Hi, next project: a bench scanner for microscope slides. Small pathology labs keep asking us for one. They have a few dozen slides a day, and the big scanners cost more than their whole bench. It should take five standard glass slides (76 x 26 x 1 mm), find the tissue, read the label and send brightfield images to a PC over USB. I want everything under a 22 x 50 mm coverslip, at 0.3 µm a pixel or finer. Build it round a normal 20x RMS objective (45 mm parfocal) and a C-mount camera, because we can buy those well.

It will stand on a crowded bench under a shelf, at 15 to 30 °C, with other instruments on both sides. Keep it within 350 mm wide, 550 deep without leads, and 600 high. 22 kg is the most I'd ask two people to lift. It runs on 230 V mains. Slides should be back in the user's hand within 10 s of asking, and nobody should be able to load them back to front. If a fingertip is in the opening when the slides come out, it may feel 25 N at most, even if the software has hung. I also want a stop button that cuts the motors without asking the software. Service needs both sides open without special tools, but a 50 N tug on a side mustn't pull it off.

We'll sell about 60 a year, and I'd like to build each for €6,000 or less, parts and labour. We're a small instrument workshop and machining is our trade. There's no money for expensive tooling, and one fitter has to put the whole thing together with hand tools. Can you sketch a layout and tell me where it gets tight?

## Design

**Five slides inside 350 mm**

The width decides the layout. Five slides abreast, long sides front to back, are 4 x 29 + 26 = 142 mm wide. To bring every coverslip under one lens they must also travel about 138 mm sideways. That sweeps 280 mm, and stage arms, columns and covers need about 60 mm a side, so the machine would be 400 mm wide. I lay the slides crosswise instead, one behind another at 29 mm pitch. X then only runs along one slide, 65 mm, and Y does the selecting.

The shelf rules out a lid, so the slides leave through the front on a tray, and Y does that as well. From the loading position to the far edge of the last coverslip is about 225 mm. With 2 mm from each sensor to its buffer, that makes a 230 mm stroke. The tray comes 60 mm out of a 92 x 11 mm slot. At the other end the stage's rearmost piece stops 2.5 mm from the rear panel.

The light comes from below, so nothing on the stage may cross under the slides. The table is therefore an open fork, 90 mm clear inside, and the Y screw lies 40 mm off the middle. Its nut bracket passes the 40 mm condenser with 5.5 mm to spare.

**Moving it for the money**

€6,000 rules out linear scales. Image tiles overlap and can be stitched, so counted steps are enough. X and Y get NEMA 17 steppers, 8 x 2 ball screws and profile rails, 12 mm for Y and 9 mm for X. A microstep is 2 mm / (200 x 32) = 0.31 µm.

Y has to run at 50 mm/s for the 10 s target, which is 1,500 rpm. I reckon on 0.09 N m left at that speed: 2π x 0.09 x 0.9 / 0.002 = 250 N. Less than 3 kg of stage with seals and tray springs needs under 40 N. X gets about 150 N the same way, at 30 mm/s. Each of these two screws has an angular-contact pair at the motor end for thrust in both directions. Its far end floats.

Z lifts the optics. A ball screw could let the objective sink onto a slide when the power goes off. A ground 6 x 0.5 screw in a bronze nut has a lead angle of about 1.6° and locks itself. With a 0.9° motor it steps 0.04 µm. It gives about 100 N against under 25 N of weight and anti-backlash spring. Crossed rollers guide the 10 mm stroke.

**Keeping 20x sharp**

A straight tube is simpler than a folded one, and it fits. The camera's top is 452 mm above the bench in focus and 461.5 mm with Z raised, and the sloping roof is still about 19 mm above it. A 200 mm tube lens and 4.8 µm pixels give 0.24 µm a pixel.

The focus unit hangs on a portal: two 12 x 80 mm aluminium uprights and a 15 x 80 mm beam. It is pinned and bolted to the same 15 mm base plate as the stage. A steel base of that shape would weigh about 11 kg against 3.8 kg and take the machine past 22 kg, so the base is aluminium with pockets.

The tray's windows are 25.4 mm wide at the seat and flare 14° a side. The condenser's cone (NA 0.3) then lights a strip 24.3 mm wide. A leaf spring pushes each slide under a sloping lip that wedges it onto its seat. The objective clears the lip by 0.67 mm in focus and by 0.17 mm on its lower stop.

**A drawer that may meet a finger**

A motor with 250 to 550 N behind it can't be trusted to software. The tray's end stop is therefore a sliding pusher, held home by two tension springs, and Y can only push the tray out through them. They start at about 4.5 N. Over 77 mm they gain 2 x 0.055 N/mm x 77 = 8.5 N, so they end near 13 N. The 77 mm is all the stroke Y has left when a 12 mm fingertip stands behind the hood's wall. Small magnets hold the tray to the pusher and let go if a finger is caught in its grip as it draws in.

The springs bring a new problem. A tray pushed right in stores about 0.7 J and would fly out at about 3 m/s when released. Two shoes on the pusher therefore shear a 0.3 mm film of damping grease.

The slot is narrow, so X must be centred before the tray reaches it. A milled gate lets the fork through with 0.5 mm a side. If X is off, the fork hits the gate while the tray is still 4 mm from the hood. The tray's side tongues are 2 and 2.8 mm thick, so it won't enter back to front.

**Covers without a costly mould**

At 60 a year an injection mould never pays. The hood is ABS, vacuum-formed over a simple former and trimmed on the router. Side panels and seam trims are routed flat from ABS sheet. The curved fascia is printed in nylon. The rear panel carries the mains inlet, supply and fan, so it is bare galvanised steel and earthed. The frame and stage parts are milled aluminium, which is our own trade, with seats that must agree cut in one set-up.

Each side panel has four hooks behind the trim, two ribs whose toes stand in the base plate, and two M6 screws. Unscrewed, it slides 12 mm back and 4.5 mm down. It has no grip: that would hold the panel only, and people would be tempted to lift the machine by it. Flat hands push the panel back until its rear edge stands out and can be held.

**Wiring and building it**

The X motor and its sensors run through an energy chain of 28 mm radius, nine diameters of the thickest cable. Eleven cables climb one upright to the control board behind the beam. Supply, fan and sensor leads fit only their own sockets. The three motor leads share one type of plug, and so do the three for the lights, so each of these leads carries its socket's number. The stop button latches and has two poles: one holds the drives' relay, the other enables the drivers.

The fitter works upward: base and feet, lamp, deck with Y drive and gate, saddle and table, portal, focus unit, electrics, tray, covers. Drives and focus unit are built aside and set onto pins. The panel leads unplug, so the hood comes off for service. That one fitter can do it all with hand tools isn't shown yet: a trial build must prove it, press fits included.

**What holds and what doesn't**

- Five slides, 22 x 50 mm: met for coverslips that lie within 0.9 mm of the middle of the slide's width, (24.3 - 22) / 2 less 0.2 mm of play, and end within 61 mm of its free end. One centred along the slide ends at 63 mm and loses 2 mm. The lit scan area is about 60 x 24.3 mm, beginning 1.1 mm from the free end. Do your labs lay them that well?
- 0.3 µm a pixel: met, 0.24.
- A few dozen slides a day: not shown. A full coverslip takes 1,100 / 0.29 = 3,800 pictures before overlap, so the time for each has to be worked out.
- USB: met. Each camera has its own socket at the rear.
- Tissue and labels: a second camera sees each slide over a backlight as the tray draws in, with an LED for the label. Legibility is to be tested.
- Size: met. 289 mm wide over the side screws, 477 deep over the inlet, 540 high. Air passes through the rear panel, clear of the neighbours; whether their vibration blurs the picture has to be tested.
- 22 kg: estimated at 19 kg, to be weighed.
- 230 V: met, with a 108 W supply.
- Slides back in 10 s: met by arithmetic. Z takes 2.5 s, X 1.3 s and Y 4.6 s, so 8.4 s plus ramps even one after another. After power-up or a stop the axes must home first, and that can take longer than 10 s. Can you live with that wait?
- Back to front: met for the tray, by the tongues. Missed for a single slide, which can still be laid in with its label at the wrong end; only the overview picture shows it. The software refuses any slide whose label isn't at the right end and sends the tray back out. Plain glass is alike at both ends, so is that enough for you?
- 25 N on a fingertip: missed for anything poked more than about 10 mm behind the wall. Up to there the springs give 13 N. With friction and damping I expect under 18 N, to be tested. The tray's guides don't give way, and they face the last few millimetres at each end of the slot. Their front ends therefore stop 13 mm from the wall when Y touches its buffer; 4 mm longer, they would come within 9 mm and pinch a 12 mm fingertip. If the software hangs, Y presses on, with up to 550 N at a third of full speed. On the buffer's 104 mm² that is 5.3 N/mm², which squeezes 5 mm of soft rubber (about 5 N/mm² stiff at first) by some 2.5 mm. The guides then come within about 10.5 mm, and a 12 mm fingertip can bring the pusher to its stop screws. How much the buffer gives has to be tested. Something thin poked deeper can bring the pusher to its stop screws, and then only the tray switch and software help. A switch must open the drives' relay, without software, before the pusher gets there. Its place on the stage and the way of its lead have to be worked out: the energy chain is 10 mm wide inside, its three cables take 7.8 mm, and a fourth of 2.4 mm doesn't fit beside them. How far Y runs on has to be tested.
- Stop button: met by the relay.
- 15 to 30 °C: to be tested at the warm end, where the tray's damping is weakest.
- Sides open without special tools: to be tried, since the panels have no grips. Two M6 screws each and a hex key free them.
- 50 N on a side: to be tested. I expect the panel to bow about 2.4 mm.
- €6,000: not costed. Parts and hours must be priced before release. Open-loop steppers, stock rails and covers without injection moulds serve it.

Weak spots still open: the slot lets in dust. Do your labs need a flap over it? The damping grease thins with warmth and needs renewing at service, so the tray's return is tried on every unit. The machine has no handles and must be lifted under its base, where there is 44 mm for the fingers. Will that do for you?

The pusher's switch isn't in the model that follows, and it holds up the release.

design.py (build123d, millimetres) builds the pieces and their assembly, and ends with product, the parts list, where each made piece names the folder of its shop programs. Its other words: bodies: what moves as one, the first standing still; joins: how the copies of a body hold; joints: a tree, each at 0 in the pose drawn; after: joints that move first; holds_by: the pair that keeps a setting, or hand, or load; stops: copies that meet at the end of a range; couples: gears, screws, belts and cables; springs: their two ends; cables: drawn only; order: each copy with the way it comes from, and how far; show: about six seconds of the product at work; comes_out: pulls right out; yearly: how many are made in a year; spec: the ratings, loads, sizes and flows of such a product; drives: what moves each axis; tools: tool points with their payload; unit: two parts of one bought reducer or screw. Part 1 of 5:

FILE: design.py
"""Five-slide microscope slide scanner: an X-Y stage under a focusing tube, in a formed hood."""
import functools
import math

from build123d import *


# ---- Covers. y = 0 is the apron's face.
HALF_W, DEPTH, SHELL_Z, WALL = 137, 468, 44, 3
HOOD_Y, HOOD_R, APRON_R, APRON_BACK = 22, 70, 62, 98
LEAN, LEAN_Y = 4, 115  # the hood's sides open out to the full width at this y
SWEEP_START, SWEEP = (HOOD_Y, 216), [(530, 8), (200, 43), (550, 39)]  # front and roof: radius and turn of each arc
SEAM_START, SEAM = (108, 206), [(482, 9), (122, 52), (652, 29)]  # the hood's side edges
HOOD_DEEP = 125  # depth of the hood's section before it is trimmed to the seam
BAND_Z, BAND_SLOPE, BAND_FLAT, BAND_R, BAND_TURN, BAND_EDGE_R = 117, 53, 38, 234, 30, 5  # the apron's sloping top
SLOT_W, SLOT_H, SLOT_Z, SLOT_R = 92, 11, 170, 1.5
RECESS, RAMP_UP, RAMP_DOWN, CHEEK, RECESS_R = 8, 31, 14, 6, 8
FASCIA_T, FASCIA_PROUD, FASCIA_LIP, FASCIA_GAP, FASCIA_BED, CONTROLS_UP = 2, 1.9, 2, 0.5, 0.8, 18
STOP_X, STOP_D, EJECT_X, EJECT_D = -59, 16, -34, 12
LAMP_XS, LAMP_Y, PIPE_D = (18, 44.5), 3.4, 2.8
TRIM_W, TRIM_PROUD, TRIM_R, PANEL_GAP = 6, 3, 2, 0.8
TRIM_LIP, TRIM_LIP_T = 8, 2  # the lip that the side panel lies on
HOOK_Z, HOOK_ANGLES, HOOK_L, HOOK_FOOT, HOOK_LIP, HOOK_T, HOOK_PLAY = 165, (6, 68, 83), 30, 12, 6, 4.5, 0.4
PANEL_RIB_YS, PANEL_RIB_L, PANEL_RIB_W, PANEL_RIB_DEEP, TOE_BACK, TOE_SEAT = (254, 382), 305, 8, 12, 4, 4
PANEL_SLIDE, PANEL_DROP = 12, 4.5  # an unscrewed side panel comes off by sliding back, then down
SIDE_SCREW_YS = (132, 416)
BLOCK_X, BLOCK_L, BLOCK_W, BLOCK_SCREW_SUNK = 45, 30, 16, 4.5  # bonded mounting blocks
REAR_T, REAR_FLANGE, REAR_BEND_R, REAR_CORNER_R, REAR_FLANGE_Z = 1.5, 16, 1.5, 2, (64, 424)  # rear panel
FAN_XZ, SUPPLY_XZ, INLET_XZ, EARTH_XZ = (0, 460), (-60, 350), (-55, 225), (-110, 215)
USB_X, USB_ZS, REAR_SCREW_XS = 80, (320, 360, 400), (-80, 0, 80)
USB_HOLE, USB_COLLAR = 24, 23.6  # D-size panel socket
VENT_W, VENT_L, VENT_PITCH, VENT_COUNT, VENT_Z = 4, 40, 10, 19, 105
GRILLE_R, GRILLE_PITCH, GRILLE_COUNT = 28, 7.5, 7  # the slots over the fan

# ---- Feet
FOOT_X, FOOT_YS = 104, (48, 432)
PAD_D, PAD_H, PAD_SUNK = 54, 15, 1
CAP_D, CAP_RIM, CAP_H, HUB_D, HUB_H = 62, 13, 19, 22, 1.5
STEM_L, STEM_IN = 40, 13

# ---- Frame
BASE_Z, BASE_T, BASE_GAP = 46, 15, 1.5
POCKET_HALF, POCKET_YS, POCKET_DEEP = 68, ((50, 175), (260, 440)), 9
SUPPORT_X, SUPPORT_T, SUPPORT_H, SUPPORT_YS = 90, 12, 28, (135, 405)
SUPPORT_SCREW_YS, SUPPORT_DOWEL_YS, ARCH_YS, ARCH_H = (150, 270, 390), (162, 372), ((185, 255), (285, 355)), 18
SUPPORT_DOWEL_DEEP, SUPPORT_SLOT_L = 7, 6  # the rear dowel stands in a slot
DECK_XS, DECK_YS, DECK_T, DECK_STEP, DECK_DOWEL_YS, LIGHT_HOLE = (-97, 106), (81, 463), 10, 1, (174, 362), 28
UPRIGHT_X, UPRIGHT_T, UPRIGHT_W, UPRIGHT_H = 119, 12, 80, 269
BEAM_T, BEAM_H, BEAM_KEY, BRIDGE_SCREW, BRIDGE_DOWEL = 15, 80, 1, 25, 10
GATE_Y, GATE_T, GATE_HALF, GATE_FOOT, GATE_SCREW_X = 110, 20, 93, 32, 85
GATE_ARCH, GATE_FLOOR, GATE_H, GATE_PLAY = (50, 33), 43, 62, 0.5

# ---- Stage. Its pieces have their origin on the X screw's line.
OPTIC_Y, LOAD_Y, STAGE_Y = 218, 181, 338.5  # the optical axis; the X screw at loading and as drawn
Y_TRAVEL, X_TRAVEL, Z_TRAVEL, Z_BELOW = 230, 65, 10, 0.5
X_SHIFT = 8  # the middle of the X stroke lies this far from the middle of the tray, so that the scan reaches a slide's free end
OVERTRAVEL, FOCUS_OVERTRAVEL = 2, 0.3  # from a sensor's edge to its buffer, and to the focus stop screw
RAIL_12 = dict(w=12, h=8, pitch=25, sink=4.5, top=13, gap=3, block_w=27, block_l=34.7, steel_l=21.7, along=15, across=20, tap=3.5)  # MGN12C
RAIL_9 = dict(w=9, h=6.5, pitch=20, sink=3.5, top=10, gap=2, block_w=20, block_l=28.9, steel_l=18.9, along=10, across=15, tap=3)  # MGN9C
Y_RAIL_X, Y_RAIL_L, Y_RAIL_Y, Y_BLOCK_Y = 79, 335, 295.5, 34
X_RAIL_Y, X_RAIL_L, X_BLOCK_X = 27, 130, 17
Y_SCREW_X, Y_SHOULDER_Y, X_SHOULDER_X = 40, 155, -18
SADDLE_XS, SADDLE_HALF, SADDLE_H, SADDLE_SHOULDER = (-94, 99), 52, 36, 1
TUNNEL_XS, TROUGH_HALF, MOTOR_BAY_X, MOTOR_BAY_HALF, KEY_BAY_X, KEY_BAY_HALF = (-23.5, 58), 16, -69, 22, -48, 18.5
WINDOW_HALF, WINDOW_Y, LEDGE_Y, LEDGE_H, WING_X, WING_Y = 56, -34, 37.5, 27, -117, -26
TABLE_T, TABLE_HALF, TABLE_REAR, SHOULDER_Y = 6, 41, 42.5, -24
FORK_IN, FORK_OUT, FORK_TIP, FORK_ROOT, RIB_END, RIB_H = 45, 58, -130, -44, -39, 6
RECEIVER_T, RECEIVER_GAP, GROOVE_Z, TRAY_PLAY = 8.5, 0.5, 2.5, 0.2
MOUTH_Y, MOUTH_Z, MOUTH_H, MOUTH_ANGLE, CHIN = -135, 3.25, 10, 60, 2  # the grooves' funnels; with Y at its buffer they leave a fingertip 13 mm behind the hood's wall
RUNNER_OUT, RUNNER_T, RUNNER_END, TIE_YS, TIE_W, TIE_GAP = 49, 6.7, 53, (-47.5, 47), 6, 0.3  # the grooves' way on behind the tray
PULL_X, PULL_YS, PUSH_BEYOND = 51.5, (-117, -47), 6.5  # two levelling points on each arm
PUSHER_L, PUSHER_Z, PUSHER_STROKE, PUSHER_STOP_X = 20, 1.2, 77, 47
EAR_X, EAR_W, EAR_T, EYE_X, EYE_D = 67.5, 5, 1.5, 64, 1.5  # where the pusher's springs are hooked in
PUSHER_SPRING_D, PUSHER_SPRING_WIRE, PUSHER_SPRING_FREE = 5, 0.5, 64
SHOE_L, SHOE_T, SHOE_FILM, SHOE_R = 18, 2.5, 0.3, 2  # the pusher's damping shoes, beside the runners
TRAY_END, TRAY_L, TRAY_HALF, TRAY_T, TRAY_FACE_HALF, GRIP_L, SEAT_RIB_HALF = -41, 172, 42, 6, 38, 6, 28
TONGUE, TONGUE_TS, TONGUE_LEAD = 2.5, (2, 2.8), 14  # the left one is thinner, so that the tray goes in one way only
SLIDE_WINDOW_XS, SLIDE_WINDOW_W, SLIDE_WINDOW_R, SLIDE_WINDOW_FLARE = (-37.9, 23.5), 25.4, 3.5, 14  # at the seat; they widen downward
MAGNET_X, MAGNET_Z, TRIP_X, SWITCH_L, SWITCH_PITCH, SWITCH_GAP = 14, 3, 26, 30, 0.5, 1  # the holding magnets pass beside the tray switch
SLIDE_L, SLIDE_W, SLIDE_T, SLIDE_SHORT = 76, 26, 1, 1  # ISO 8037 microscope slide; it may be this much shorter
SLIDES, SLIDE_PITCH, SLIDE_LAST, SLIDE_LEFT, SLIDE_PLAY = 5, 29, -21.5, -38.5, 0.2
LIP_Z, LIP_ANGLE, SLIDE_RAIL_YS = 1.5, 30, (-150, -10)  # the overhang at the free end of a slide; the objective passes over the lip
LEAF_T, LEAF_L, LEAF_ROOT, LEAF_NOSE, LEAF_PRESS, LEAF_BEND_R = 0.3, 16.5, 6, 2, 1, 1.2
CURL_R, CURL_Z, CURL_LEG = 1.4, 1.8, 0.6  # the leaf's nose
LEAF_FOOT_XS, LEAF_FOOT_END, LEAF_PLAY, LEAF_SCREW_YS, STOP_POST, STOP_POST_Y = (-8, -2.5), 3, 0.1, (-21.5, 0), 3, 11

# ---- Screw drive, the same on all axes. Origin on the screw's shoulder, z along the thread, y away from the mounting face.
CENTRE_H, HEAD_HALF, HEAD_TOP, FOOT_HALF, FOOT_T, WAIST_R = 22, 15, 11, 7.5, 8, 5.2
MOTOR_FACE, FLANGE_T, FLANGE_HALF, HEAD_BACK = -64, 5, 21, -21
MOTOR_SIDE, MOTOR_HOLES, MOTOR_PILOT, MOTOR_SHAFT, MOTOR_SHAFT_L = 42.3, 31, 22, 5, 18  # NEMA 17
BEARING_D, BEARING_BORE, BEARING_W = 17, 6, 6  # sizes 606 and 706
COLLAR_D, COLLAR_L, BEARING_CAP_T, CAP_SCREW, BEARING_PROUD = 9, 5.5, 3, (10.5, 6.5), 0.4
HOUSING_SCREW_ZS, HOUSING_DOWEL_ZS, HOUSING_GRIP = (-46, -28), (-55, -11), 5.6
JOURNAL_L, LOCK_THREAD_L, DRIVE_END_D, DRIVE_END_L, TAIL_L = 30, 8, 4, 8, 9  # standard ends of an 8 mm ball screw
SHAFT_FLAT, TAIL_SOCKET = 0.5, 3
COUPLING_D, COUPLING_L, COUPLING_Z, COUPLING_SCREW_ZS = 16, 23, -53.5, (4, 19)
NUT_D, NUT_L, NUT_FLANGE_D, NUT_FLANGE_T, NUT_FLATS, NUT_CIRCLE = 14, 12, 27, 4, 18, 21  # flanged nut of an 8 x 2 ball screw
BRACKET_HALF, BRACKET_L, BRACKET_TOP, BRACKET_SCREW = 14.5, 18, 12, (10.5, 4.5)
FLOAT_T, FLOAT_LIP, FLOAT_FOOT, FLOAT_FOOT_T, FLOAT_SCREW = 11, 2.5, 13, 6, 8.5
BUFFER_D, BUFFER_BORE, BUFFER_T = 15, 9.6, 5
BALL_LEAD, FOCUS_LEAD, FOCUS_THREAD = 2, 0.5, 42
FLAG_W, FLAG_T, FLAG_DROP, FLAG_HOLES, FLAG_ON_BRACKET = 13, 1, 16.5, 3, 11
SENSOR_L, SENSOR_W, SENSOR_HOLES, SENSOR_BASE, SENSOR_LEAD = 22, 10, 8, 2, (3.3, 1.75)

# ---- Focus unit and optics. Its pieces have their origin at the height of the focus screw's shoulder.
FOCUS_Z, CARRIAGE_Y = 300, 264
BODY_HALF, BODY_WEB, BODY_ZS, CHANNEL_HALF = 41, 10, (-60, 66), 26.7
BODY_SCREW_X, BODY_SCREW_ZS = 34, (-35, 15)
ROLLER_L, ROLLER_W, ROLLER_H, ROLLER_PITCH, ROLLER_HOLE, ROLLER_IN, ROLLER_Z = 75, 8.3, 8, 25, 3.5, 17, -0.5  # 3 mm crossed-roller guide
CARRIAGE_HALF, CARRIAGE_T, CARRIAGE_BOSS, CARRIAGE_ZS = 26, 10, 4, (-52, 42)
CLAMP_ZS, CLAMP_T, CLAMP_R, CLAMP_KEY, CLAMP_SCREW_X = (-50, 26), 14, 23.5, 1, 9
LUG_X, LUG_HALF, PINCH_X, SLIT = 34, 8, 29, 1.5
SPRING_D, SPRING_WIRE, SPRING_FREE, SPRING_FITTED, SPRING_Y, SPRING_SEAT = 6, 0.6, 55, 40, 17.5, 2
STOP_BAR_T, STOP_BAR_YS, STOP_BAR_SCREW_Y = 8, (-50, -14), -20
PARFOCAL, COVERSLIP, WORKING, RMS_D, RMS_PITCH = 45, 0.17, 1, 20.32, 25.4 / 36  # RMS objective
C_MOUNT_D, C_MOUNT_PITCH, C_MOUNT_L = 25.4, 25.4 / 32, 4  # C-mount
TUBE_D, TUBE_BORE, TUBE_L, TUBE_THREAD, TUBE_PITCH, SPIGOT_L = 35, 28, 163, 30, 0.75, 10
TUBE_HEAD_D, SWIVEL_D, SWIVEL_GROOVE_D, SWIVEL_GROOVE_W = 40, 30, 28, 4
RMS_L, RELIEF, RELIEF_DEEP, C_MOUNT_RELIEF = 6, 1.5, 0.6, 1.3
NOSE_L, ADAPTER_L, RING_THREAD, RING_PITCH, RING_L, LENS_CLEAR = 18, 12, 26, 0.5, 5, 23
LENS_D, LENS_T, LENS_RADII, LENS_Z = 25, 5, (124.45, 253.53), 7.7  # 200 mm achromat
CAMERA_SIDE, CAMERA_L = 29, 42
OVERVIEW_XY, OVERVIEW_SIDE, OVERVIEW_HOLES, ARM_XS, ARM_T, LABEL_LIGHT_Y = (0, 128), 44, 30, (-76, -44), 8, 175
BACKLIGHT_L, BACKLIGHT_W, BACKLIGHT_T, BACKLIGHT_SCREW = 90, 34, 6, (49, -13)
SINK_D, SINK_T, LAMP_D, LAMP_BORE, LAMP_H, LAMP_FLANGE, LAMP_SCREW_R, LAMP_SCREW_SUNK = 52, 5, 32, 26, 14, 3.5, 21, 5.5
SINK_SPIGOT, LAMP_ROOM, LAMP_CLEAR, LAMP_CABLE_Z = 4.5, 9.5, 9, 7
COLLECTOR_D, COLLECTOR_EDGE, COLLECTOR_BULGE, COLLECTOR_SEAT = 12, 1.5, 2.84, 2.3  # 15 mm plano-convex lens
FIELD_STOP_T, FIELD_FLANGE, FIELD_BORE, FIELD_BORE_L, FIELD_STOP_HOLE, FIELD_SCREW_R = 6.7, 3, 11.2, 3.2, 0.8, 10.5
LED_D, LED_SCREW_R, DIFFUSER_D, DIFFUSER_T = 20, 7.5, 10, 1
CONDENSER_LENS_D, CONDENSER_LENS_ZS, DOUBLET_D, DOUBLET_ZS = 28, (11, 21), 9, (-36, -25, -10)
CONDENSER_LENS_T, CONDENSER_RADII = 9, (60, 24)
CONDENSER_D, CONDENSER_H, CENTRING_D, CENTRING_H, CENTRING_PLAY, CENTRING_SCREW_R = 40, 31, 54, 8, 0.5, 23.7

# ---- Electrics
BOARD_L, BOARD_W, BOARD_T, BOARD_HOLES, STANDOFF, PLUG_ROW = 200, 78, 1.6, (95, 34), 8, 31
PLUGS = dict(XH=(2.5, 4.9, 5.75, 10), PH=(2, 3.9, 4.5, 8), VH=(3.96, 3.9, 8.5, 16.5), KK=(2.54, 2.54, 5.8, 15))  # JST; Molex KK 254
LOWER_PLUGS = dict(panel=("XH", 8), lamp=("XH", 2), backlight=("XH", 2), y_sensors=("PH", 6), z_sensors=("PH", 8), x_sensors=("PH", 7),
                   tray=("XH", 3), y_motor=("XH", 4), x_motor=("XH", 4))
UPPER_PLUGS = dict(usb=("PH", 5), trigger=("PH", 2), z_motor=("XH", 4), fan=("KK", 3), supply=("VH", 2), label=("XH", 2))
PANEL_BOARD_XS, PANEL_BOARD_W, HOLDER_T, HOLDER_SCREW_XS = (-24, 54), 20, 6, (27, 35.5)
PANEL_PLUGS = dict(panel=("XH", 8, 2, 0), stop=("XH", 4, -17, -4.5), eject=("XH", 2, -17, 4.5))  # kind, ways, x, y
MOTOR_CABLE, SIGNAL_CABLE, USB_CABLE, WIRE, LANE = 3, 2.4, 4, 2.2, 3.5
TRUNK = dict(y_home=SIGNAL_CABLE, backlight=SIGNAL_CABLE, lamp=SIGNAL_CABLE, y_motor=MOTOR_CABLE, panel=MOTOR_CABLE, stop=MOTOR_CABLE,
             tray=SIGNAL_CABLE, x_limit=SIGNAL_CABLE, x_motor=MOTOR_CABLE, x_home=SIGNAL_CABLE, y_limit=SIGNAL_CABLE)
LOOP = ("x_home", "x_motor", "x_limit")  # the cables in the energy chain
LOOP_X, LOOP_FIXED_Y, LOOP_MOVING_Y, TRUNK_CLAMP_ZS, CABLE_CLAMP_H, CABLE_GRIP = -106.5, 264, -32, (45, 115), 5, 0.4
CHAIN_W, CHAIN_H, CHAIN_WALL, CHAIN_R, CHAIN_L, CHAIN_BRACKET_L = 14, 8, 1.5, 28, 220, 20
BASE_EARTH_XY, LUG_T, LOCK_WASHER_T, NUT_M4_T, BUSH_D = (-122, 425), 0.8, 0.5, 3.2, 4.5

# ---- Holes
PITCH = {2: 0.4, 3: 0.5, 4: 0.7, 5: 0.8, 6: 1, 10: 1.5}
CLEARANCE = {2: 2.4, 3: 3.4, 4: 4.5, 5: 5.5, 6: 6.6}
COUNTERBORE = {3: 6.5, 4: 8, 5: 9.5, 6: 11}
PRESS, SLIP, LEAD_IN, EDGE_BREAK = -0.02, 0.02, 0.3, 0.3
DOWEL_L = {3: 10, 4: 12}  # half of it is pressed in
UP, DOWN, LEFT, RIGHT, FRONT, BACK = (0, 0, 1), (0, 0, -1), (-1, 0, 0), (1, 0, 0), (0, -1, 0), (0, 1, 0)
ORIGIN = (0, 0, 0)
ON_FLOOR = (Align.CENTER, Align.CENTER, Align.MIN)


def sin(angle):
    return math.sin(math.radians(angle))


def cos(angle):
    return math.cos(math.radians(angle))


def tan(angle):
    return math.tan(math.radians(angle))


def both(size, middle=0):
    return middle - size, middle + size


def row(count, pitch, middle=0):
    return [middle + (k - (count - 1) / 2) * pitch for k in range(count)]


def grid(xs, ys, zs):
    """All points with these x, y and z; each is one value or several."""
    xs, ys, zs = (v if isinstance(v, (tuple, list)) else [v] for v in (xs, ys, zs))
    return [(x, y, z) for x in xs for y in ys for z in zs]


def ring_of(radius, angles, z, x=0, y=0):
    return [(x + radius * cos(a), y + radius * sin(a), z) for a in angles]


def frame(origin, x, z):
    return Plane(origin, x_dir=x, z_dir=z).location


def facing(point, out):
    return Plane(point, z_dir=out).location


def point_in(where, point):
    return tuple(round(v, 6) for v in (where * Pos(*point)).position)


def points_in(where, points):
    return [point_in(where, p) for p in points]


def way_in(where, way):
    return tuple(round(a - b, 6) for a, b in zip(point_in(where, way), point_in(where, ORIGIN)))


def shifted(points, way, distance):
    return [tuple(a + b * distance for a, b in zip(p, way)) for p in points]


def level(z):
    return Plane.XY.offset(z)


def span(xs, ys, radius=0, mode=Mode.ADD):
    """A rectangle between two x and two y, in the open sketch."""
    with Locations((sum(xs) / 2, sum(ys) / 2)):
        if radius:
            RectangleRounded(xs[1] - xs[0], ys[1] - ys[0], radius, mode=mode)
        else:
            Rectangle(xs[1] - xs[0], ys[1] - ys[0], mode=mode)


def slab(xs, ys, zs, mode=Mode.ADD):
    """A box between two x, two y and two z, in the open part."""
    with Locations((sum(xs) / 2, sum(ys) / 2, sum(zs) / 2)):
        Box(abs(xs[1] - xs[0]), abs(ys[1] - ys[0]), abs(zs[1] - zs[0]), mode=mode)


def mirrored(half):
    """The corners of an outline, from those of its right half."""
    return *half, *[(-x, y) for x, y in reversed(half)]


def corners_at(sketch, *points):
    """The sketch's vertices nearest to these points."""
    return [min(sketch.vertices(), key=lambda v: math.dist((v.X, v.Y), p)) for p in points]


def turned(*profile):
    """A body of revolution about z, from its (radius, z) corners."""
    with BuildPart() as body:
        with BuildSketch(Plane.XZ):
            Polygon(*[p for p, q in zip(profile, profile[1:] + profile[:1]) if p != q], align=None)
        revolve(axis=Axis.Z)
    return body.part


@functools.cache
def bore(*steps, point=False, lead_in=0):
    """The room of a hole that runs down from z = 0; each step is a diameter and the depth where it ends."""
    profile, top = [(0, 0), (steps[0][0] / 2 + lead_in, 0)], lead_in
    for d, depth in steps:
        profile += [(d / 2, -top), (d / 2, -depth)]
        top = depth
    return turned(*profile, (0, -top - point * d / 2 / tan(59)))


def tapped(size, depth):
    return bore((size, depth), (size - PITCH[size], depth + 2 * PITCH[size]), point=True)


def tapped_through(size, length, lead_in=0):
    return bore((size, length), lead_in=lead_in)


def clearance(size, length):
    return bore((CLEARANCE[size], length))


def counterbored(size, sunk, length, lead_in=0):
    return bore((COUNTERBORE[size], sunk), (CLEARANCE[size], length), lead_in=lead_in)


def reamed_through(d, length):
    return bore((d, length), lead_in=LEAD_IN)


def reamed(d, depth):
    return bore((d, depth), (round(d) - 0.2, depth + 0.5), point=True, lead_in=LEAD_IN)


def dowel_seat(d):
    return reamed(d + PRESS, DOWEL_L[d] / 2)


def holes(hole, points, out=UP):
    """Cut a hole at each point of a face that looks toward out, in the open part."""
    with Locations(*[facing(p, out) for p in points]):
        add(hole, mode=Mode.SUBTRACT)


def arc_chain(start, arcs):
    """Centre, radius, first angle and turn of arcs that rise from start and bend over to the rear."""
    (y, z), angle, chain = start, 0, []
    for radius, turn in arcs:
        centre = y + radius * cos(angle), z - radius * sin(angle)
        chain.append((centre, radius, angle, turn))
        angle += turn
        y, z = centre[0] - radius * cos(angle), centre[1] + radius * sin(angle)
    return chain


def side_at(y, inset=0):
    """Half the hood's width at y."""
    return HALF_W - inset / cos(LEAN) + (y - LEAN_Y) * tan(LEAN)


def row_of_plugs(plugs, y, gap, middle=0):
    """Kind, ways, x and y of plugs that stand in a row."""
    x, placed = middle - (sum(plug_length(*plug) + gap for plug in plugs.values()) - gap) / 2, {}
    for name, plug in plugs.items():
        placed[name] = *plug, round(x + plug_length(*plug) / 2, 2), y
        x += plug_length(*plug) + gap
    return placed


def plug_length(kind, ways):
    return (ways - 1) * PLUGS[kind][0] + PLUGS[kind][1]


def plug_name(kind, ways):
    return f"Plug {ways}-way" if kind == "XH" else f"{kind} plug {ways}-way"


def sag(radius, half_chord):
    return radius - math.sqrt(radius**2 - half_chord**2)


# ---- Sizes that follow from the others
BASE_TOP = BASE_Z + BASE_T
DECK_Z = BASE_TOP + SUPPORT_H
RAIL_SEAT = DECK_T - DECK_STEP
SADDLE_Z = DECK_Z + RAIL_SEAT + RAIL_12["top"]
TABLE_Z = SADDLE_Z + SADDLE_H + RAIL_9["top"]
RECEIVER_Z = TABLE_Z + TABLE_T + RECEIVER_GAP
TRAY_Z = RECEIVER_Z + GROOVE_Z
NOSE_Z = TRAY_Z + TRAY_T + PARFOCAL
TUNNEL_H = DECK_Z + DECK_T + CENTRE_H + BRACKET_TOP - SADDLE_Z
TROUGH_Z = TABLE_Z - BRACKET_TOP - CENTRE_H - SADDLE_Z
WEB_Y = CARRIAGE_Y + CARRIAGE_BOSS + BRACKET_TOP + CENTRE_H
BEAM_Y, BEAM_Z = WEB_Y + BODY_WEB, BASE_TOP + UPRIGHT_H - BEAM_H / 2
UPRIGHT_Y = BEAM_Y + BEAM_T / 2
PANEL_IN, REAR_IN = HALF_W - WALL, DEPTH - REAR_T
ROOF_IN = arc_chain(SWEEP_START, SWEEP)[-1][0][1] + SWEEP[-1][0] - WALL
EDGE_SCREW_Z = BASE_Z + BASE_T / 2
HEAD_FACE = -COLLAR_L
BRACKET_HOME = HEAD_FACE + BEARING_CAP_T + BUFFER_T  # the bracket's back face when it meets the buffer
Y_BRACKET, X_BRACKET, Z_BRACKET = (BRACKET_HOME + t for t in (STAGE_Y - LOAD_Y, X_TRAVEL / 2 - X_SHIFT, Z_TRAVEL - Z_BELOW))
Y_THREAD, X_THREAD = (BRACKET_HOME + t + BRACKET_L + NUT_FLANGE_T + BUFFER_T + FLOAT_LIP for t in (Y_TRAVEL, X_TRAVEL))
FLAG_TRIP, FOCUS_TRIP = FLAG_W / 2 - OVERTRAVEL, FLAG_W / 2 - FOCUS_OVERTRAVEL
WING_H = BASE_TOP + 2 * CHAIN_R - SADDLE_Z
SEAT_Z, MOUTH_X, GROOVE_X = TRAY_T - SLIDE_T, TRAY_HALF + TONGUE, TRAY_HALF + TONGUE + TRAY_PLAY
EAR_Z, PUSHER_SPRING_FITTED = RECEIVER_T - EAR_T, TRAY_END - MOUTH_Y - EAR_W
CURL_X = math.sqrt((CURL_R + LEAF_T) ** 2 - (CURL_Z - SLIDE_T) ** 2) - SLIDE_SHORT - LEAF_PRESS
LEAF_X, LEAF_FLOOR = CURL_X + CURL_R, TONGUE_TS[1] - SEAT_Z
LEAF_ROOT_YS = -LEAF_NOSE - LEAF_L - LEAF_ROOT, -LEAF_NOSE - LEAF_L
LIP_FOOT, LIP_TIP = SLIDE_T * tan(LIP_ANGLE), (LIP_Z - SLIDE_T) * tan(LIP_ANGLE)  # how far a lip lies back from and stands over the slide's end
RAIL_SHOULDER = Y_RAIL_X - RAIL_12["w"] / 2
LEDGE_Z, NOTCH_Y = UPRIGHT_H - BEAM_H, BEAM_T / 2 - BEAM_KEY  # the beam's seat in the upright
TUBE_SHOULDER = FOCUS_Z + CLAMP_ZS[1] + CLAMP_T - NOSE_Z - NOSE_L
ROLLER_OUT = CHANNEL_HALF + ROLLER_W
ROLLER_MOVING_Z = ROLLER_Z - (Z_TRAVEL / 2 - Z_BELOW)
LENS_SEAT = round(LENS_Z + sag(LENS_RADII[0], LENS_CLEAR / 2), 2)
LENS_RING_Z = round(LENS_Z + LENS_T - sag(LENS_RADII[1], LENS_CLEAR / 2), 2)
CLAMP_BACK = CARRIAGE_Y - CARRIAGE_T + CLAMP_KEY - OPTIC_Y
BOARD_PLUGS = row_of_plugs(LOWER_PLUGS, -PLUG_ROW, 5) | row_of_plugs(UPPER_PLUGS, PLUG_ROW, 14, 12)

# ---- Where the main pieces stand
BASE_AT, DECK_AT, GATE_AT = Pos(0, 0, BASE_Z), Pos(0, 0, DECK_Z), Pos(0, GATE_Y, DECK_Z + RAIL_SEAT)
SUPPORTS_AT = [Pos(x, 0, BASE_TOP) for x in both(SUPPORT_X)]
SADDLE_AT, TABLE_AT, RECEIVER_AT = (Pos(0, STAGE_Y, z) for z in (SADDLE_Z, TABLE_Z, RECEIVER_Z))
TRAY_AT = Pos(0, STAGE_Y + TRAY_END, TRAY_Z)
UPRIGHTS_AT = [Pos(x, UPRIGHT_Y, BASE_TOP) for x in (UPRIGHT_X, -UPRIGHT_X - UPRIGHT_T)]
BEAM_AT, BODY_AT, CARRIAGE_AT = Pos(0, BEAM_Y, BEAM_Z), Pos(0, WEB_Y, FOCUS_Z), Pos(0, CARRIAGE_Y, FOCUS_Z)
BOARD_AT = frame((0, BEAM_Y + BEAM_T + STANDOFF, BEAM_Z), LEFT, BACK)
REAR_AT = frame((0, DEPTH, 0), RIGHT, FRONT)
BAND_AT = Pos(0, 0, BAND_Z) * Rot(BAND_SLOPE, 0, 0) * Pos(0, CONTROLS_UP, 0)
LAMP_AT, CONDENSER_AT, NOSE_AT = (Pos(0, OPTIC_Y, z) for z in (BASE_TOP, DECK_Z + DECK_T, NOSE_Z))
Y_DRIVE = frame((Y_SCREW_X, Y_SHOULDER_Y, DECK_T + CENTRE_H), LEFT, BACK)  # on the deck
X_DRIVE = frame((X_SHOULDER_X, 0, TROUGH_Z + CENTRE_H), BACK, RIGHT)  # on the saddle
Z_DRIVE = frame((0, -CENTRE_H, 0), RIGHT, DOWN)  # on the focus body
Y_SENSORS = [frame((SADDLE_XS[1] + FLAG_T / 2, y, RAIL_SEAT), FRONT, UP) for y in both(Y_TRAVEL / 2 + FLAG_TRIP, LOAD_Y + Y_TRAVEL / 2)]
X_SENSORS = [frame((x, TABLE_REAR + FLAG_T / 2, LEDGE_H), RIGHT, UP) for x in both(X_TRAVEL / 2 + FLAG_TRIP)]
Z_SENSORS = [Z_DRIVE * frame((side * (BRACKET_HALF + FLAG_T / 2), -CENTRE_H, BRACKET_HOME + FLAG_ON_BRACKET + z), DOWN, BACK)
             for side, z in ((1, -FLAG_TRIP), (-1, Z_TRAVEL + FOCUS_TRIP))]
Y_FLAG = frame((SADDLE_XS[1], 0, FLAG_DROP - 7.5), BACK, RIGHT)  # on the saddle
X_FLAG = frame((-X_SHIFT, TABLE_REAR, TABLE_T / 2), LEFT, BACK)  # on the table
Z_FLAGS = [frame((side * BRACKET_HALF, 0, FLAG_ON_BRACKET), (0, 0, -side), (side, 0, 0)) for side in (1, -1)]  # on the nut bracket
FIXED_CLAMP, MOVING_CLAMP = Pos(LOOP_X, LOOP_FIXED_Y, BASE_T), Pos(LOOP_X, LOOP_MOVING_Y, WING_H)  # on the base and on the saddle
BACKLIGHT_ON = Pos(OVERVIEW_XY[0], OVERVIEW_XY[1] - GATE_Y, GATE_FLOOR)  # on the gate
LABEL_LIGHT_ON = Pos(sum(ARM_XS) / 2, LABEL_LIGHT_Y, 0) * Rot(180, 0, 0)  # under the overview arm
TRUNK_CLAMPS = [frame((0, 0, z), BACK, LEFT) for z in TRUNK_CLAMP_ZS]  # on the upright


def rail_holes(rail, length):
    return row(int((length - 10) // rail["pitch"]) + 1, rail["pitch"])


def block_holes(rail):
    return grid(both(rail["along"] / 2), both(rail["across"] / 2), rail["top"])


def clamp_holes(lanes):
    return grid(both(lanes * LANE / 2 + 2), 0, 0)


def float_screws(thread):
    return grid(both(FLOAT_SCREW), -CENTRE_H, thread - FLOAT_LIP - FLOAT_SCREW)


def all_in(frames, points):
    return [p for where in frames for p in points_in(where, points)]


# ---- Hole patterns, each in the coordinates of the piece that it is named for
Y_RAILS = [frame((x, Y_RAIL_Y, RAIL_SEAT), BACK, UP) for x in both(Y_RAIL_X)]
Y_BLOCKS = [frame((x, y, -RAIL_12["top"]), BACK, UP) for x in both(Y_RAIL_X) for y in both(Y_BLOCK_Y)]
X_RAILS = [Pos(0, y, SADDLE_H) for y in both(X_RAIL_Y)]
X_BLOCKS = [Pos(x, y, -RAIL_9["top"]) for x in both(X_BLOCK_X, -X_SHIFT) for y in both(X_RAIL_Y)]
HOUSING_SCREWS = grid(0, -CENTRE_H, HOUSING_SCREW_ZS)
HOUSING_DOWELS = grid(0, -CENTRE_H, HOUSING_DOWEL_ZS)
MOTOR_SCREWS = grid(both(MOTOR_HOLES / 2), both(MOTOR_HOLES / 2), 0)
CAP_SCREWS = [(side * CAP_SCREW[0], side * CAP_SCREW[1], 0) for side in (-1, 1)]
NUT_SCREWS = ring_of(NUT_CIRCLE / 2, (30, 150, 210, 330), 0)
BRACKET_SCREWS = grid(both(BRACKET_SCREW[0]), BRACKET_TOP, BRACKET_SCREW[1])
SENSOR_SCREWS, FLAG_SCREWS = grid(both(SENSOR_HOLES), 0, 0), grid(both(FLAG_HOLES), 0, 0)
FEET = grid(both(FOOT_X), FOOT_YS, 0)
FRONT_BLOCKS = grid(both(BLOCK_X), WALL + BLOCK_W / 2, 0)
ROOF_BLOCKS = grid(both(BLOCK_X), ROOF_IN - BLOCK_W / 2, 0)
UPRIGHT_FOOT_SCREWS, UPRIGHT_FOOT_DOWELS = (grid(UPRIGHT_T / 2, both(y), 0) for y in (BRIDGE_SCREW, BRIDGE_DOWEL))
UPRIGHT_TOP_SCREWS = grid(UPRIGHT_T / 2, NOTCH_Y, both(BRIDGE_SCREW, BEAM_Z - BASE_TOP))
SUPPORT_DOWELS = grid(0, SUPPORT_DOWEL_YS, 0)
BASE_UPRIGHT_DOWELS = [points_in(BASE_AT.inverse() * at, UPRIGHT_FOOT_DOWELS) for at in UPRIGHTS_AT]
BASE_SUPPORT_DOWELS = [points_in(BASE_AT.inverse() * at, SUPPORT_DOWELS) for at in SUPPORTS_AT]
DECK_SCREWS, DECK_DOWELS = grid(both(SUPPORT_X), SUPPORT_SCREW_YS, RAIL_SEAT), grid(SUPPORT_X, DECK_DOWEL_YS, 0)
GATE_SCREWS = grid(both(GATE_SCREW_X), 0, GATE_FOOT)
DECK_RAIL_SCREWS = all_in(Y_RAILS, grid(rail_holes(RAIL_12, Y_RAIL_L), 0, 0))
BACKLIGHT_SCREWS = grid(both(BACKLIGHT_SCREW[0]), BACKLIGHT_SCREW[1], 0)
LAMP_SCREWS, CENTRING_SCREWS = (ring_of(r, (60, 180, 300), 0) for r in (LAMP_SCREW_R, CENTRING_SCREW_R))
CENTRING_ANGLES = (0, 120, 240)
SINK_SCREWS = ring_of(LAMP_SCREW_R, CENTRING_ANGLES, 0)
LED_SCREWS, FIELD_SCREWS = grid(0, both(LED_SCREW_R), 0), grid(0, both(FIELD_SCREW_R), 0)
SADDLE_BLOCK_SCREWS = all_in(Y_BLOCKS, block_holes(RAIL_12))
SADDLE_RAIL_SCREWS = all_in(X_RAILS, grid(rail_holes(RAIL_9, X_RAIL_L), 0, 0))
SADDLE_NUT_SCREWS = points_in(SADDLE_AT.inverse() * DECK_AT * Y_DRIVE * Pos(0, 0, Y_BRACKET), BRACKET_SCREWS)
TABLE_SCREWS = all_in(X_BLOCKS, block_holes(RAIL_9))
TABLE_NUT_SCREWS = points_in(TABLE_AT.inverse() * SADDLE_AT * X_DRIVE * Pos(0, 0, X_BRACKET), BRACKET_SCREWS)
TRAY_MAGNETS, TRIP_MAGNET = grid(both(MAGNET_X), 0, MAGNET_Z), (TRIP_X, SLIDE_LAST - SLIDE_PITCH / 2, 0)  # two hold the tray, one trips the switch
SWITCH_SEAT = TRIP_X, LOAD_Y + OVERTRAVEL + TRAY_END + TRIP_MAGNET[1] - GATE_Y, GATE_FLOOR  # under that magnet when the tray is home at loading
PULL_SCREWS = grid(both(PULL_X), PULL_YS, RECEIVER_T)
PUSH_SCREWS = shifted(PULL_SCREWS, FRONT, PUSH_BEYOND)
PUSHER_MAGNETS = grid(both(MAGNET_X), TRAY_END, RECEIVER_T / 2)  # lower than the tray's
PUSHER_STOPS = grid(both(PUSHER_STOP_X), TRAY_END + EAR_W + PUSHER_STROKE + 2, RUNNER_T)  # the ears meet these screws' heads
PUSHER_SPRINGS = grid(both(EYE_X), MOUTH_Y + EAR_W, EAR_Z + EAR_T / 2)  # their front ends
SLIDE_YS = [SLIDE_LAST - k * SLIDE_PITCH for k in range(SLIDES)]
LEAVES = [Pos(SLIDE_LEFT + SLIDE_L, y, SEAT_Z) for y in SLIDE_YS]
LEAF_SCREWS = grid(sum(LEAF_FOOT_XS) / 2, LEAF_SCREW_YS, LEAF_FLOOR)
BODY_SCREWS, BODY_DOWELS = grid(both(BODY_SCREW_X), BODY_WEB, BODY_SCREW_ZS), grid(both(BODY_SCREW_X), BODY_WEB, sum(BODY_SCREW_ZS) / 2)
BODY_LEDGE = CARRIAGE_Y + ROLLER_H - WEB_Y
BODY_RAIL_SCREWS = grid(both(ROLLER_OUT - ROLLER_HOLE), BODY_LEDGE, row(3, ROLLER_PITCH, ROLLER_Z))
BODY_PRELOAD_SCREWS = grid(BODY_HALF, BODY_LEDGE - ROLLER_H / 2, row(3, ROLLER_PITCH, ROLLER_Z))
CARRIAGE_RAIL_SCREWS = grid(both(ROLLER_IN + ROLLER_HOLE), -CARRIAGE_T, row(3, ROLLER_PITCH, ROLLER_MOVING_Z))
CARRIAGE_NUT_SCREWS = points_in(CARRIAGE_AT.inverse() * BODY_AT * Z_DRIVE * Pos(0, 0, Z_BRACKET), BRACKET_SCREWS)
CARRIAGE_CLAMP_SCREWS = grid(both(CLAMP_SCREW_X), CARRIAGE_BOSS, [z + CLAMP_T / 2 for z in CLAMP_ZS])
SPRING_FOOT = point_in(CARRIAGE_AT.inverse() * BODY_AT * Z_DRIVE, (0, SPRING_Y, MOTOR_FACE + FLANGE_T - SPRING_SEAT + SPRING_FITTED))
STOP_BAR_SCREWS, STOP_SCREW_Y = grid(both(BODY_SCREW_X), STOP_BAR_SCREW_Y, 0), CARRIAGE_Y - CARRIAGE_T / 2 - WEB_Y
SWIVEL_SCREWS = [Rot(0, 0, angle) * facing((TUBE_HEAD_D / 2, 0, TUBE_L - SPIGOT_L / 2), RIGHT) for angle in (30, 150, 270)]  # on the tube
ARM_SCREWS = grid(both(8, sum(ARM_XS) / 2), UPRIGHT_Y, 0)
OVERVIEW_SCREWS = grid(both(OVERVIEW_HOLES / 2), both(OVERVIEW_HOLES / 2), 0)
BOARD_SCREWS = grid(both(BOARD_HOLES[0]), both(BOARD_HOLES[1]), 0)
LAMPS, HOLDER_SCREWS = grid(LAMP_XS, both(LAMP_Y), 0), grid(HOLDER_SCREW_XS, 0, 0)
FAN_SCREWS, INLET_SCREWS = grid(both(25), both(25), 0), grid(both(20), 0, 0)  # 60 mm fan; IEC 60320 C14 module
SUPPLY_SCREWS, USB_SCREWS = grid(both(52.5), both(38.5), 0), [(9.5, 12, 0), (-9.5, -12, 0)]  # 100 W case; D-size flange, seen from inside
FAN_ON, SUPPLY_ON = Pos(*FAN_XZ, REAR_T), Pos(*SUPPLY_XZ, REAR_T) * Rot(0, 0, -90)  # on the rear panel
INLET_ON, USB_ON = frame((*INLET_XZ, 0), LEFT, DOWN), [Pos(USB_X, z, REAR_T) for z in USB_ZS]
REAR_SCREWS = grid(REAR_SCREW_XS, EDGE_SCREW_Z, 0)


# ======== Covers

def behind(start, arcs, inset, low, rear):
    """Side view of all that lies behind and under a chain of arcs."""
    with BuildSketch(Plane.YZ) as view:
        with BuildLine():
            for centre, radius, angle, turn in arc_chain(start, arcs):
                arc = CenterArc(centre, radius - inset, 180 - angle, -turn)
            far = max(rear, (arc @ 1).X + 1)
            Polyline(arc @ 1, (far, (arc @ 1).Y), (far, low), (start[0] + inset, low), (start[0] + inset, start[1]))
        make_face()
        span((0, rear), (low, 2 * DEPTH), mode=Mode.INTERSECT)
    return view.sketch


def plan(front, radius, inset, back):
    """Section across the hood or the apron: a flat front, round corners and leaning sides."""
    with BuildSketch() as view:
        y = front + inset
        Polygon((-side_at(y, inset), y), (side_at(y, inset), y), (side_at(back, inset), back), (-side_at(back, inset), back), align=None)
        fillet(view.vertices().group_by(Axis.Y)[0], radius - inset)
    return view.sketch


def under_band(inset, low):
    """Side view of all that lies under the apron's top."""
    with BuildSketch(Plane.YZ) as view:
        with BuildLine():
            start = Vector(0, BAND_Z) + Vector(sin(BAND_SLOPE), -cos(BAND_SLOPE)) * inset
            way = Vector(cos(BAND_SLOPE), sin(BAND_SLOPE))
            flat = Line(start - way * 20, start + way * BAND_FLAT)
            arc = JernArc(flat @ 1, way, BAND_R - inset, -BAND_TURN)
            Polyline(arc @ 1, ((arc @ 1).X, low), ((flat @ 0).X, low), flat @ 0)
        make_face()
    return view.sketch


def recess(grow):
    """The hollow round the slot: two ramps between two cheeks."""
    floor, (low, high), over = HOOD_Y + RECESS, both(SLOT_H / 2, SLOT_Z), 1.1
    with BuildPart() as pocket:
        with BuildSketch(Plane.YZ):
            Polygon((floor, low), (floor, high), (floor - over * RECESS, high + over * RAMP_UP), (floor - over * RECESS, low - over * RAMP_DOWN), align=None)
            if grow:
                offset(amount=grow, kind=Kind.INTERSECTION)
        extrude(amount=HALF_W, both=True)
        with BuildSketch():
            wide, narrow = SLOT_W / 2 + 2 * CHEEK, SLOT_W / 2 - CHEEK
            Polygon((wide, floor - 2 * RECESS), (narrow, floor + RECESS), (-narrow, floor + RECESS), (-wide, floor - 2 * RECESS), align=None)
            if grow:
                offset(amount=grow, kind=Kind.INTERSECTION)
        extrude(amount=2 * SLOT_Z, mode=Mode.INTERSECT)
    return pocket.part


@functools.cache
def skin(inset, low, rear, deep):
    """The hood as one solid: its section swept up the front and over the roof, with the apron before it."""
    section = plan(HOOD_Y, HOOD_R, inset, HOOD_Y + deep)
    with BuildPart() as apron:
        extrude(plan(0, APRON_R, inset, APRON_BACK).moved(Pos(0, 0, low)), amount=DEPTH)
        extrude(under_band(inset, low), amount=2 * HALF_W, both=True, mode=Mode.INTERSECT)
        top = [e for e in apron.edges() if e.bounding_box().min.Z > BAND_Z - 5 and e.center().Y < APRON_BACK - 1]
        fillet([e for e in top if abs(e.center().X) > HOOD_R or e.center().Y < inset + 1], BAND_EDGE_R - inset)
    with BuildPart() as body:
        extrude(section.moved(Pos(0, 0, low)), amount=SWEEP_START[1] - low)
        face = section.moved(Pos(0, 0, SWEEP_START[1]))
        for centre, radius, angle, turn in arc_chain(SWEEP_START, SWEEP):
            axis = Axis((0, *centre), LEFT)
            revolve(face, axis, turn)
            face = face.rotate(axis, turn)
        extrude(face, amount=rear - centre[0], dir=BACK)
        add(recess(inset), mode=Mode.SUBTRACT)
        front = next(f for f in body.faces().filter_by(Plane.XZ) if f.inner_wires())
        fillet(front.inner_wires()[0].edges(), RECESS_R - inset)
        add(apron.part)
    return body.part


def control_holes(top, wider):
    """The holes of the two buttons and four lamps."""
    out, start = way_in(BAND_AT, UP), BAND_AT * Pos(0, 0, top)
    holes(bore((STOP_D + 0.25 + wider, 3 * WALL)), [point_in(start, (STOP_X, 0, 0))], out)
    holes(bore((EJECT_D + 0.25 + wider, 3 * WALL)), [point_in(start, (EJECT_X, 0, 0))], out)
    holes(bore((PIPE_D + 0.1 + wider, 3 * WALL)), points_in(start, LAMPS), out)


def make_hood():
    with BuildPart() as hood:
        add(skin(0, SHELL_Z, DEPTH, HOOD_DEEP))
        add(skin(WALL, 0, DEPTH + 30, HOOD_DEEP + 8), mode=Mode.SUBTRACT)
        extrude(behind(SEAM_START, SEAM, 0, 0, DEPTH + 30), amount=2 * HALF_W, both=True, mode=Mode.SUBTRACT)
        with BuildSketch(Plane.XZ):
            with Locations((0, SLOT_Z)):
                RectangleRounded(SLOT_W, SLOT_H, SLOT_R)
        extrude(amount=-2 * HOOD_Y, mode=Mode.SUBTRACT)
        control_holes(1, 0)
    return hood.part


def make_fascia():
    """The control fascia: a crescent that caps the apron's top and carries the buttons. Its thin horns lie in a bed of adhesive to their tips."""
    with BuildPart() as apron:
        extrude(under_band(-FASCIA_BED, -1), amount=2 * HALF_W, both=True)  # room for the adhesive round the seat
        slab(both(HOOD_R), (WALL, HOOD_Y - WALL), both(DEPTH), Mode.SUBTRACT)
        extrude(under_band(0, -1), amount=2 * HALF_W, both=True)
        extrude(plan(0, APRON_R, -FASCIA_GAP, APRON_BACK), amount=DEPTH, mode=Mode.INTERSECT)
    with BuildPart() as fascia:
        extrude(plan(0, APRON_R, -FASCIA_PROUD, APRON_BACK - 12), amount=DEPTH)
        extrude(under_band(-FASCIA_T, 0), amount=2 * HALF_W, both=True, mode=Mode.INTERSECT)
        extrude(under_band(FASCIA_LIP, -1), amount=2 * HALF_W, both=True, mode=Mode.SUBTRACT)
        add(apron.part, mode=Mode.SUBTRACT)
        extrude(plan(HOOD_Y, HOOD_R, -FASCIA_GAP, APRON_BACK), amount=DEPTH, mode=Mode.SUBTRACT)
        control_holes(FASCIA_T + 1, 0.3)
    return fascia.part


def make_right_trim():
    """Edges the hood; the side panel lies on its lip."""
    with BuildPart() as trim:
        extrude(behind(SEAM_START, SEAM, 0, SHELL_Z, DEPTH), amount=TRIM_LIP_T + WALL + TRIM_PROUD, dir=RIGHT)
        extrude(behind(SEAM_START, SEAM, TRIM_W, 0, DEPTH + 1).moved(Pos(TRIM_LIP_T, 0, 0)), amount=2 * WALL, dir=RIGHT, mode=Mode.SUBTRACT)
        extrude(behind(SEAM_START, SEAM, TRIM_W + TRIM_LIP, 0, DEPTH + 1), amount=2 * WALL, both=True, mode=Mode.SUBTRACT)
        bead = trim.faces().sort_by(Axis.X)[-1].edges()
        fillet([e for e in bead if e.length > 2 * TRIM_W], TRIM_R)
    return trim.part


def make_left_trim():
    with BuildPart() as trim:
        add(make_right_trim().mirror(Plane.YZ))
    return trim.part


def make_side_panel():
    with BuildPart() as panel:
        extrude(behind(SEAM_START, SEAM, TRIM_W + PANEL_GAP, SHELL_Z, DEPTH), amount=WALL, dir=RIGHT)
        holes(clearance(6, WALL), grid(WALL, SIDE_SCREW_YS, EDGE_SCREW_Z), RIGHT)
    return panel.part

def make_panel_hook():
    with BuildPart() as hook:
        with BuildSketch():
            span(both(HOOK_L / 2), (-HOOK_FOOT, HOOK_LIP), 2)
        extrude(amount=HOOK_T)
        slab(both(HOOK_L), (0, HOOK_L), (0, TRIM_LIP_T + HOOK_PLAY), Mode.SUBTRACT)
    return hook.part


def make_panel_rib():
    """Bonded to the side panel by its edge at x = 0. Its toe stands in a pocket of the base plate, which carries the panel and keeps it in."""
    toe, end = TOE_SEAT + 2, (3, PANEL_RIB_L - 30)
    with BuildPart() as rib:
        with BuildSketch() as outline:
            Polygon((TOE_BACK, 0), (PANEL_RIB_DEEP, 0), (PANEL_RIB_DEEP, end[1]), (end[0], PANEL_RIB_L), (0, PANEL_RIB_L), (0, toe), (TOE_BACK, toe), align=None)
            fillet(corners_at(outline, (TOE_BACK, toe)), 1.8)
        extrude(amount=PANEL_RIB_W / 2, both=True)
    return rib.part


def make_mounting_block():
    with BuildPart() as block:
        Box(BLOCK_L, BLOCK_W, BLOCK_W, align=ON_FLOOR)
        holes(bore((5, 9), point=True), [ORIGIN], DOWN)  # for an M4 heat-set insert
    return block.part


def make_lamp_holder():
    """The light pipes are bonded into it, and it carries the panel board."""
    with BuildPart() as holder:
        with BuildSketch():
            span((LAMP_XS[0] - 4.5, LAMP_XS[1] + 4.5), both(8), 2)
        extrude(amount=HOLDER_T)
        holes(bore((5, 2), (PIPE_D + 0.2, HOLDER_T)), LAMPS, DOWN)
        holes(bore((1.8, HOLDER_T)), HOLDER_SCREWS, DOWN)
    return holder.part


REAR_HALF = PANEL_IN - 0.1  # over the flanges
REAR_FACE_HALF = REAR_HALF - REAR_T - REAR_BEND_R
GRILLE_SLOTS = [(FAN_XZ[1] + z, round(2 * math.sqrt(GRILLE_R**2 - z**2))) for z in row(GRILLE_COUNT, GRILLE_PITCH)]  # height and length


def rear_outline():
    """The rear panel's flat face: x across, y up."""
    gap, shoulder = 1, arc_chain(SEAM_START, SEAM)[-1][0][1] + SEAM[-1][0] + 1
    roof = plan(HOOD_Y, HOOD_R, WALL + gap, HOOD_Y + ROOF_IN + WALL - shoulder)
    with BuildSketch() as face:
        add(roof.moved(Pos(0, ROOF_IN + WALL + HOOD_Y) * Rot(0, 0, 180)))
        span(both(REAR_FACE_HALF), (SHELL_Z, shoulder + 1))
        fillet(face.vertices().group_by(Axis.Y)[0], REAR_CORNER_R)
        with Locations(*[(x, VENT_Z) for x in row(VENT_COUNT, VENT_PITCH)]):
            SlotOverall(VENT_L, VENT_W, rotation=90, mode=Mode.SUBTRACT)
        for z, length in GRILLE_SLOTS:
            with Locations((FAN_XZ[0], z)):
                SlotOverall(length, VENT_W, mode=Mode.SUBTRACT)
        with Locations(INLET_XZ):
            RectangleRounded(27.5, 47.5, 2, mode=Mode.SUBTRACT)  # IEC 60320 C14 module
        m4 = REAR_SCREWS + ROOF_BLOCKS + points_in(FAN_ON, FAN_SCREWS)
        m3 = points_in(SUPPLY_ON, SUPPLY_SCREWS) + points_in(INLET_ON, INLET_SCREWS) + all_in(USB_ON, USB_SCREWS)
        for d, points in ((CLEARANCE[4], m4), (CLEARANCE[3], m3), (USB_HOLE, all_in(USB_ON, [ORIGIN])), (4, [EARTH_XZ])):
            with Locations(*[p[:2] for p in points]):
                Circle(d / 2, mode=Mode.SUBTRACT)
    return face.sketch


def make_rear_panel():
    with BuildPart() as panel:
        extrude(rear_outline(), amount=REAR_T, dir=UP)
        with BuildSketch(Plane.XZ.offset(-REAR_FLANGE_Z[1])) as flange:
            with Locations((REAR_FACE_HALF, REAR_T + REAR_BEND_R)):
                Circle(REAR_BEND_R + REAR_T)
                Circle(REAR_BEND_R, mode=Mode.SUBTRACT)
            span((REAR_FACE_HALF, HALF_W), (0, REAR_T + REAR_BEND_R), mode=Mode.INTERSECT)
            span((REAR_HALF - REAR_T, REAR_HALF), (REAR_T + REAR_BEND_R, REAR_FLANGE))
            mirror(about=Plane.YZ)
        extrude(amount=REAR_FLANGE_Z[1] - REAR_FLANGE_Z[0], dir=FRONT)
    return panel.part


# ======== Feet and frame

def make_foot_pad():
    with BuildPart() as pad:
        Cylinder(PAD_D / 2, PAD_H, align=ON_FLOOR)
    return pad.part


def make_foot_cap():
    rim, hub, seat = CAP_D / 2, HUB_D / 2, PAD_D / 2 + 0.2
    with BuildPart() as cap:
        with BuildSketch(Plane.XZ) as section:
            Polygon((0, PAD_SUNK), (seat, PAD_SUNK), (seat, 0), (rim, 0), (rim, CAP_RIM), (hub, CAP_H - HUB_H), (hub, CAP_H), (0, CAP_H), align=None)
            fillet(corners_at(section, (rim, CAP_RIM)), 6)
            fillet(corners_at(section, (rim, 0)), 3)
        revolve(axis=Axis.Z)
        holes(tapped_through(10, CAP_H), [(0, 0, CAP_H)])
    return cap.part


def make_base_plate():
    lip_y = SEAM_START[0] + TRIM_W + TRIM_LIP + 0.5  # the plate is full width behind the trims' lips
    nose_y = APRON_BACK
    narrow = side_at(nose_y, WALL + BASE_GAP)
    with BuildPart() as plate:
        with BuildSketch() as outline:
            add(plan(0, APRON_R, WALL + BASE_GAP, nose_y))
            half = [(narrow, nose_y), (narrow, lip_y), (PANEL_IN, lip_y + 4), (PANEL_IN, REAR_IN)]
            Polygon(*half, *[(-x, y) for x, y in reversed(half)], align=None)
            fillet(corners_at(outline, (narrow, lip_y), (-narrow, lip_y)), 8)
            fillet(outline.vertices().group_by(Axis.Y)[-1], 2)
        extrude(amount=BASE_T)
        with BuildSketch(level(BASE_T)):
            for ys in POCKET_YS:
                span(both(POCKET_HALF), ys, 12)
        extrude(amount=-POCKET_DEEP, mode=Mode.SUBTRACT)
        toe_in, half = PANEL_IN - PANEL_RIB_DEEP - 0.5, PANEL_RIB_W / 2
        for xs, ys, deep in (((toe_in, PANEL_IN - TOE_BACK + 0.3), (-2 * half, PANEL_SLIDE), TOE_SEAT),  # a rib's toe stands here
                             ((toe_in, PANEL_IN + 6), (half + 1, PANEL_SLIDE + 2 * half), POCKET_DEEP)):  # and comes out here
            with BuildSketch(level(BASE_T)):
                for y in PANEL_RIB_YS:
                    span(xs, (y + ys[0], y + ys[1]), 3.5)
                mirror(about=Plane.YZ)
            extrude(amount=-deep, mode=Mode.SUBTRACT)
        holes(tapped_through(10, BASE_T), FEET, DOWN)
        holes(counterbored(4, BLOCK_SCREW_SUNK, BASE_T, EDGE_BREAK), FRONT_BLOCKS, DOWN)
        holes(counterbored(6, 6.5, BASE_T, EDGE_BREAK), [(x, y, 0) for x, y, z in all_in(UPRIGHTS_AT, UPRIGHT_FOOT_SCREWS)], DOWN)
        holes(dowel_seat(4), [point for pair in BASE_UPRIGHT_DOWELS + BASE_SUPPORT_DOWELS for point in pair])
        holes(tapped(2, 5), points_in(FIXED_CLAMP, clamp_holes(len(LOOP))))
        holes(tapped_through(5, BASE_T, EDGE_BREAK), [(x, y, 0) for x, y, z in DECK_SCREWS], DOWN)
        holes(counterbored(3, LAMP_SCREW_SUNK, BASE_T, EDGE_BREAK), shifted(SINK_SCREWS, BACK, OPTIC_Y), DOWN)
        holes(tapped(4, 9), [(*BASE_EARTH_XY, BASE_T)])
        for out in (LEFT, RIGHT):
            holes(tapped(6, 13), grid(out[0] * PANEL_IN, SIDE_SCREW_YS, BASE_T / 2), out)
        holes(tapped(4, 10), grid(REAR_SCREW_XS, REAR_IN, BASE_T / 2), BACK)
    return plate.part


def make_stage_support():
    """The front dowel locates it on the base plate. The rear one stands in a slot, which clocks it and forgives an error of pitch."""
    with BuildPart() as support:
        with BuildSketch(Plane.YZ):
            span(SUPPORT_YS, (0, SUPPORT_H))
            for ys in ARCH_YS:  # ways for the cables
                span(ys, both(ARCH_H), 8, Mode.SUBTRACT)
        extrude(amount=SUPPORT_T / 2, both=True)
        holes(clearance(5, SUPPORT_H), grid(0, SUPPORT_SCREW_YS, SUPPORT_H))
        holes(dowel_seat(4), grid(0, DECK_DOWEL_YS, SUPPORT_H))
        holes(reamed(4 + SLIP, SUPPORT_DOWEL_DEEP), SUPPORT_DOWELS[:1], DOWN)
        with BuildSketch():
            with Locations(SUPPORT_DOWELS[1]):
                SlotOverall(SUPPORT_SLOT_L, 4 + SLIP, rotation=90)
        extrude(amount=SUPPORT_DOWEL_DEEP, mode=Mode.SUBTRACT)
        chamfer(support.edges(Select.LAST).group_by(Axis.Z)[0], LEAD_IN)
    return support.part


def drive_seat(drive, thickness, thread=None):
    """The holes that a screw drive needs in the plate under it."""
    out, under = way_in(drive, BACK), way_in(drive, FRONT)
    holes(counterbored(4, thickness - HOUSING_GRIP, thickness), shifted(points_in(drive, HOUSING_SCREWS), under, thickness), under)
    holes(dowel_seat(3), points_in(drive, HOUSING_DOWELS), out)
    if thread:
        holes(tapped_through(3, thickness), points_in(drive, float_screws(thread)), out)
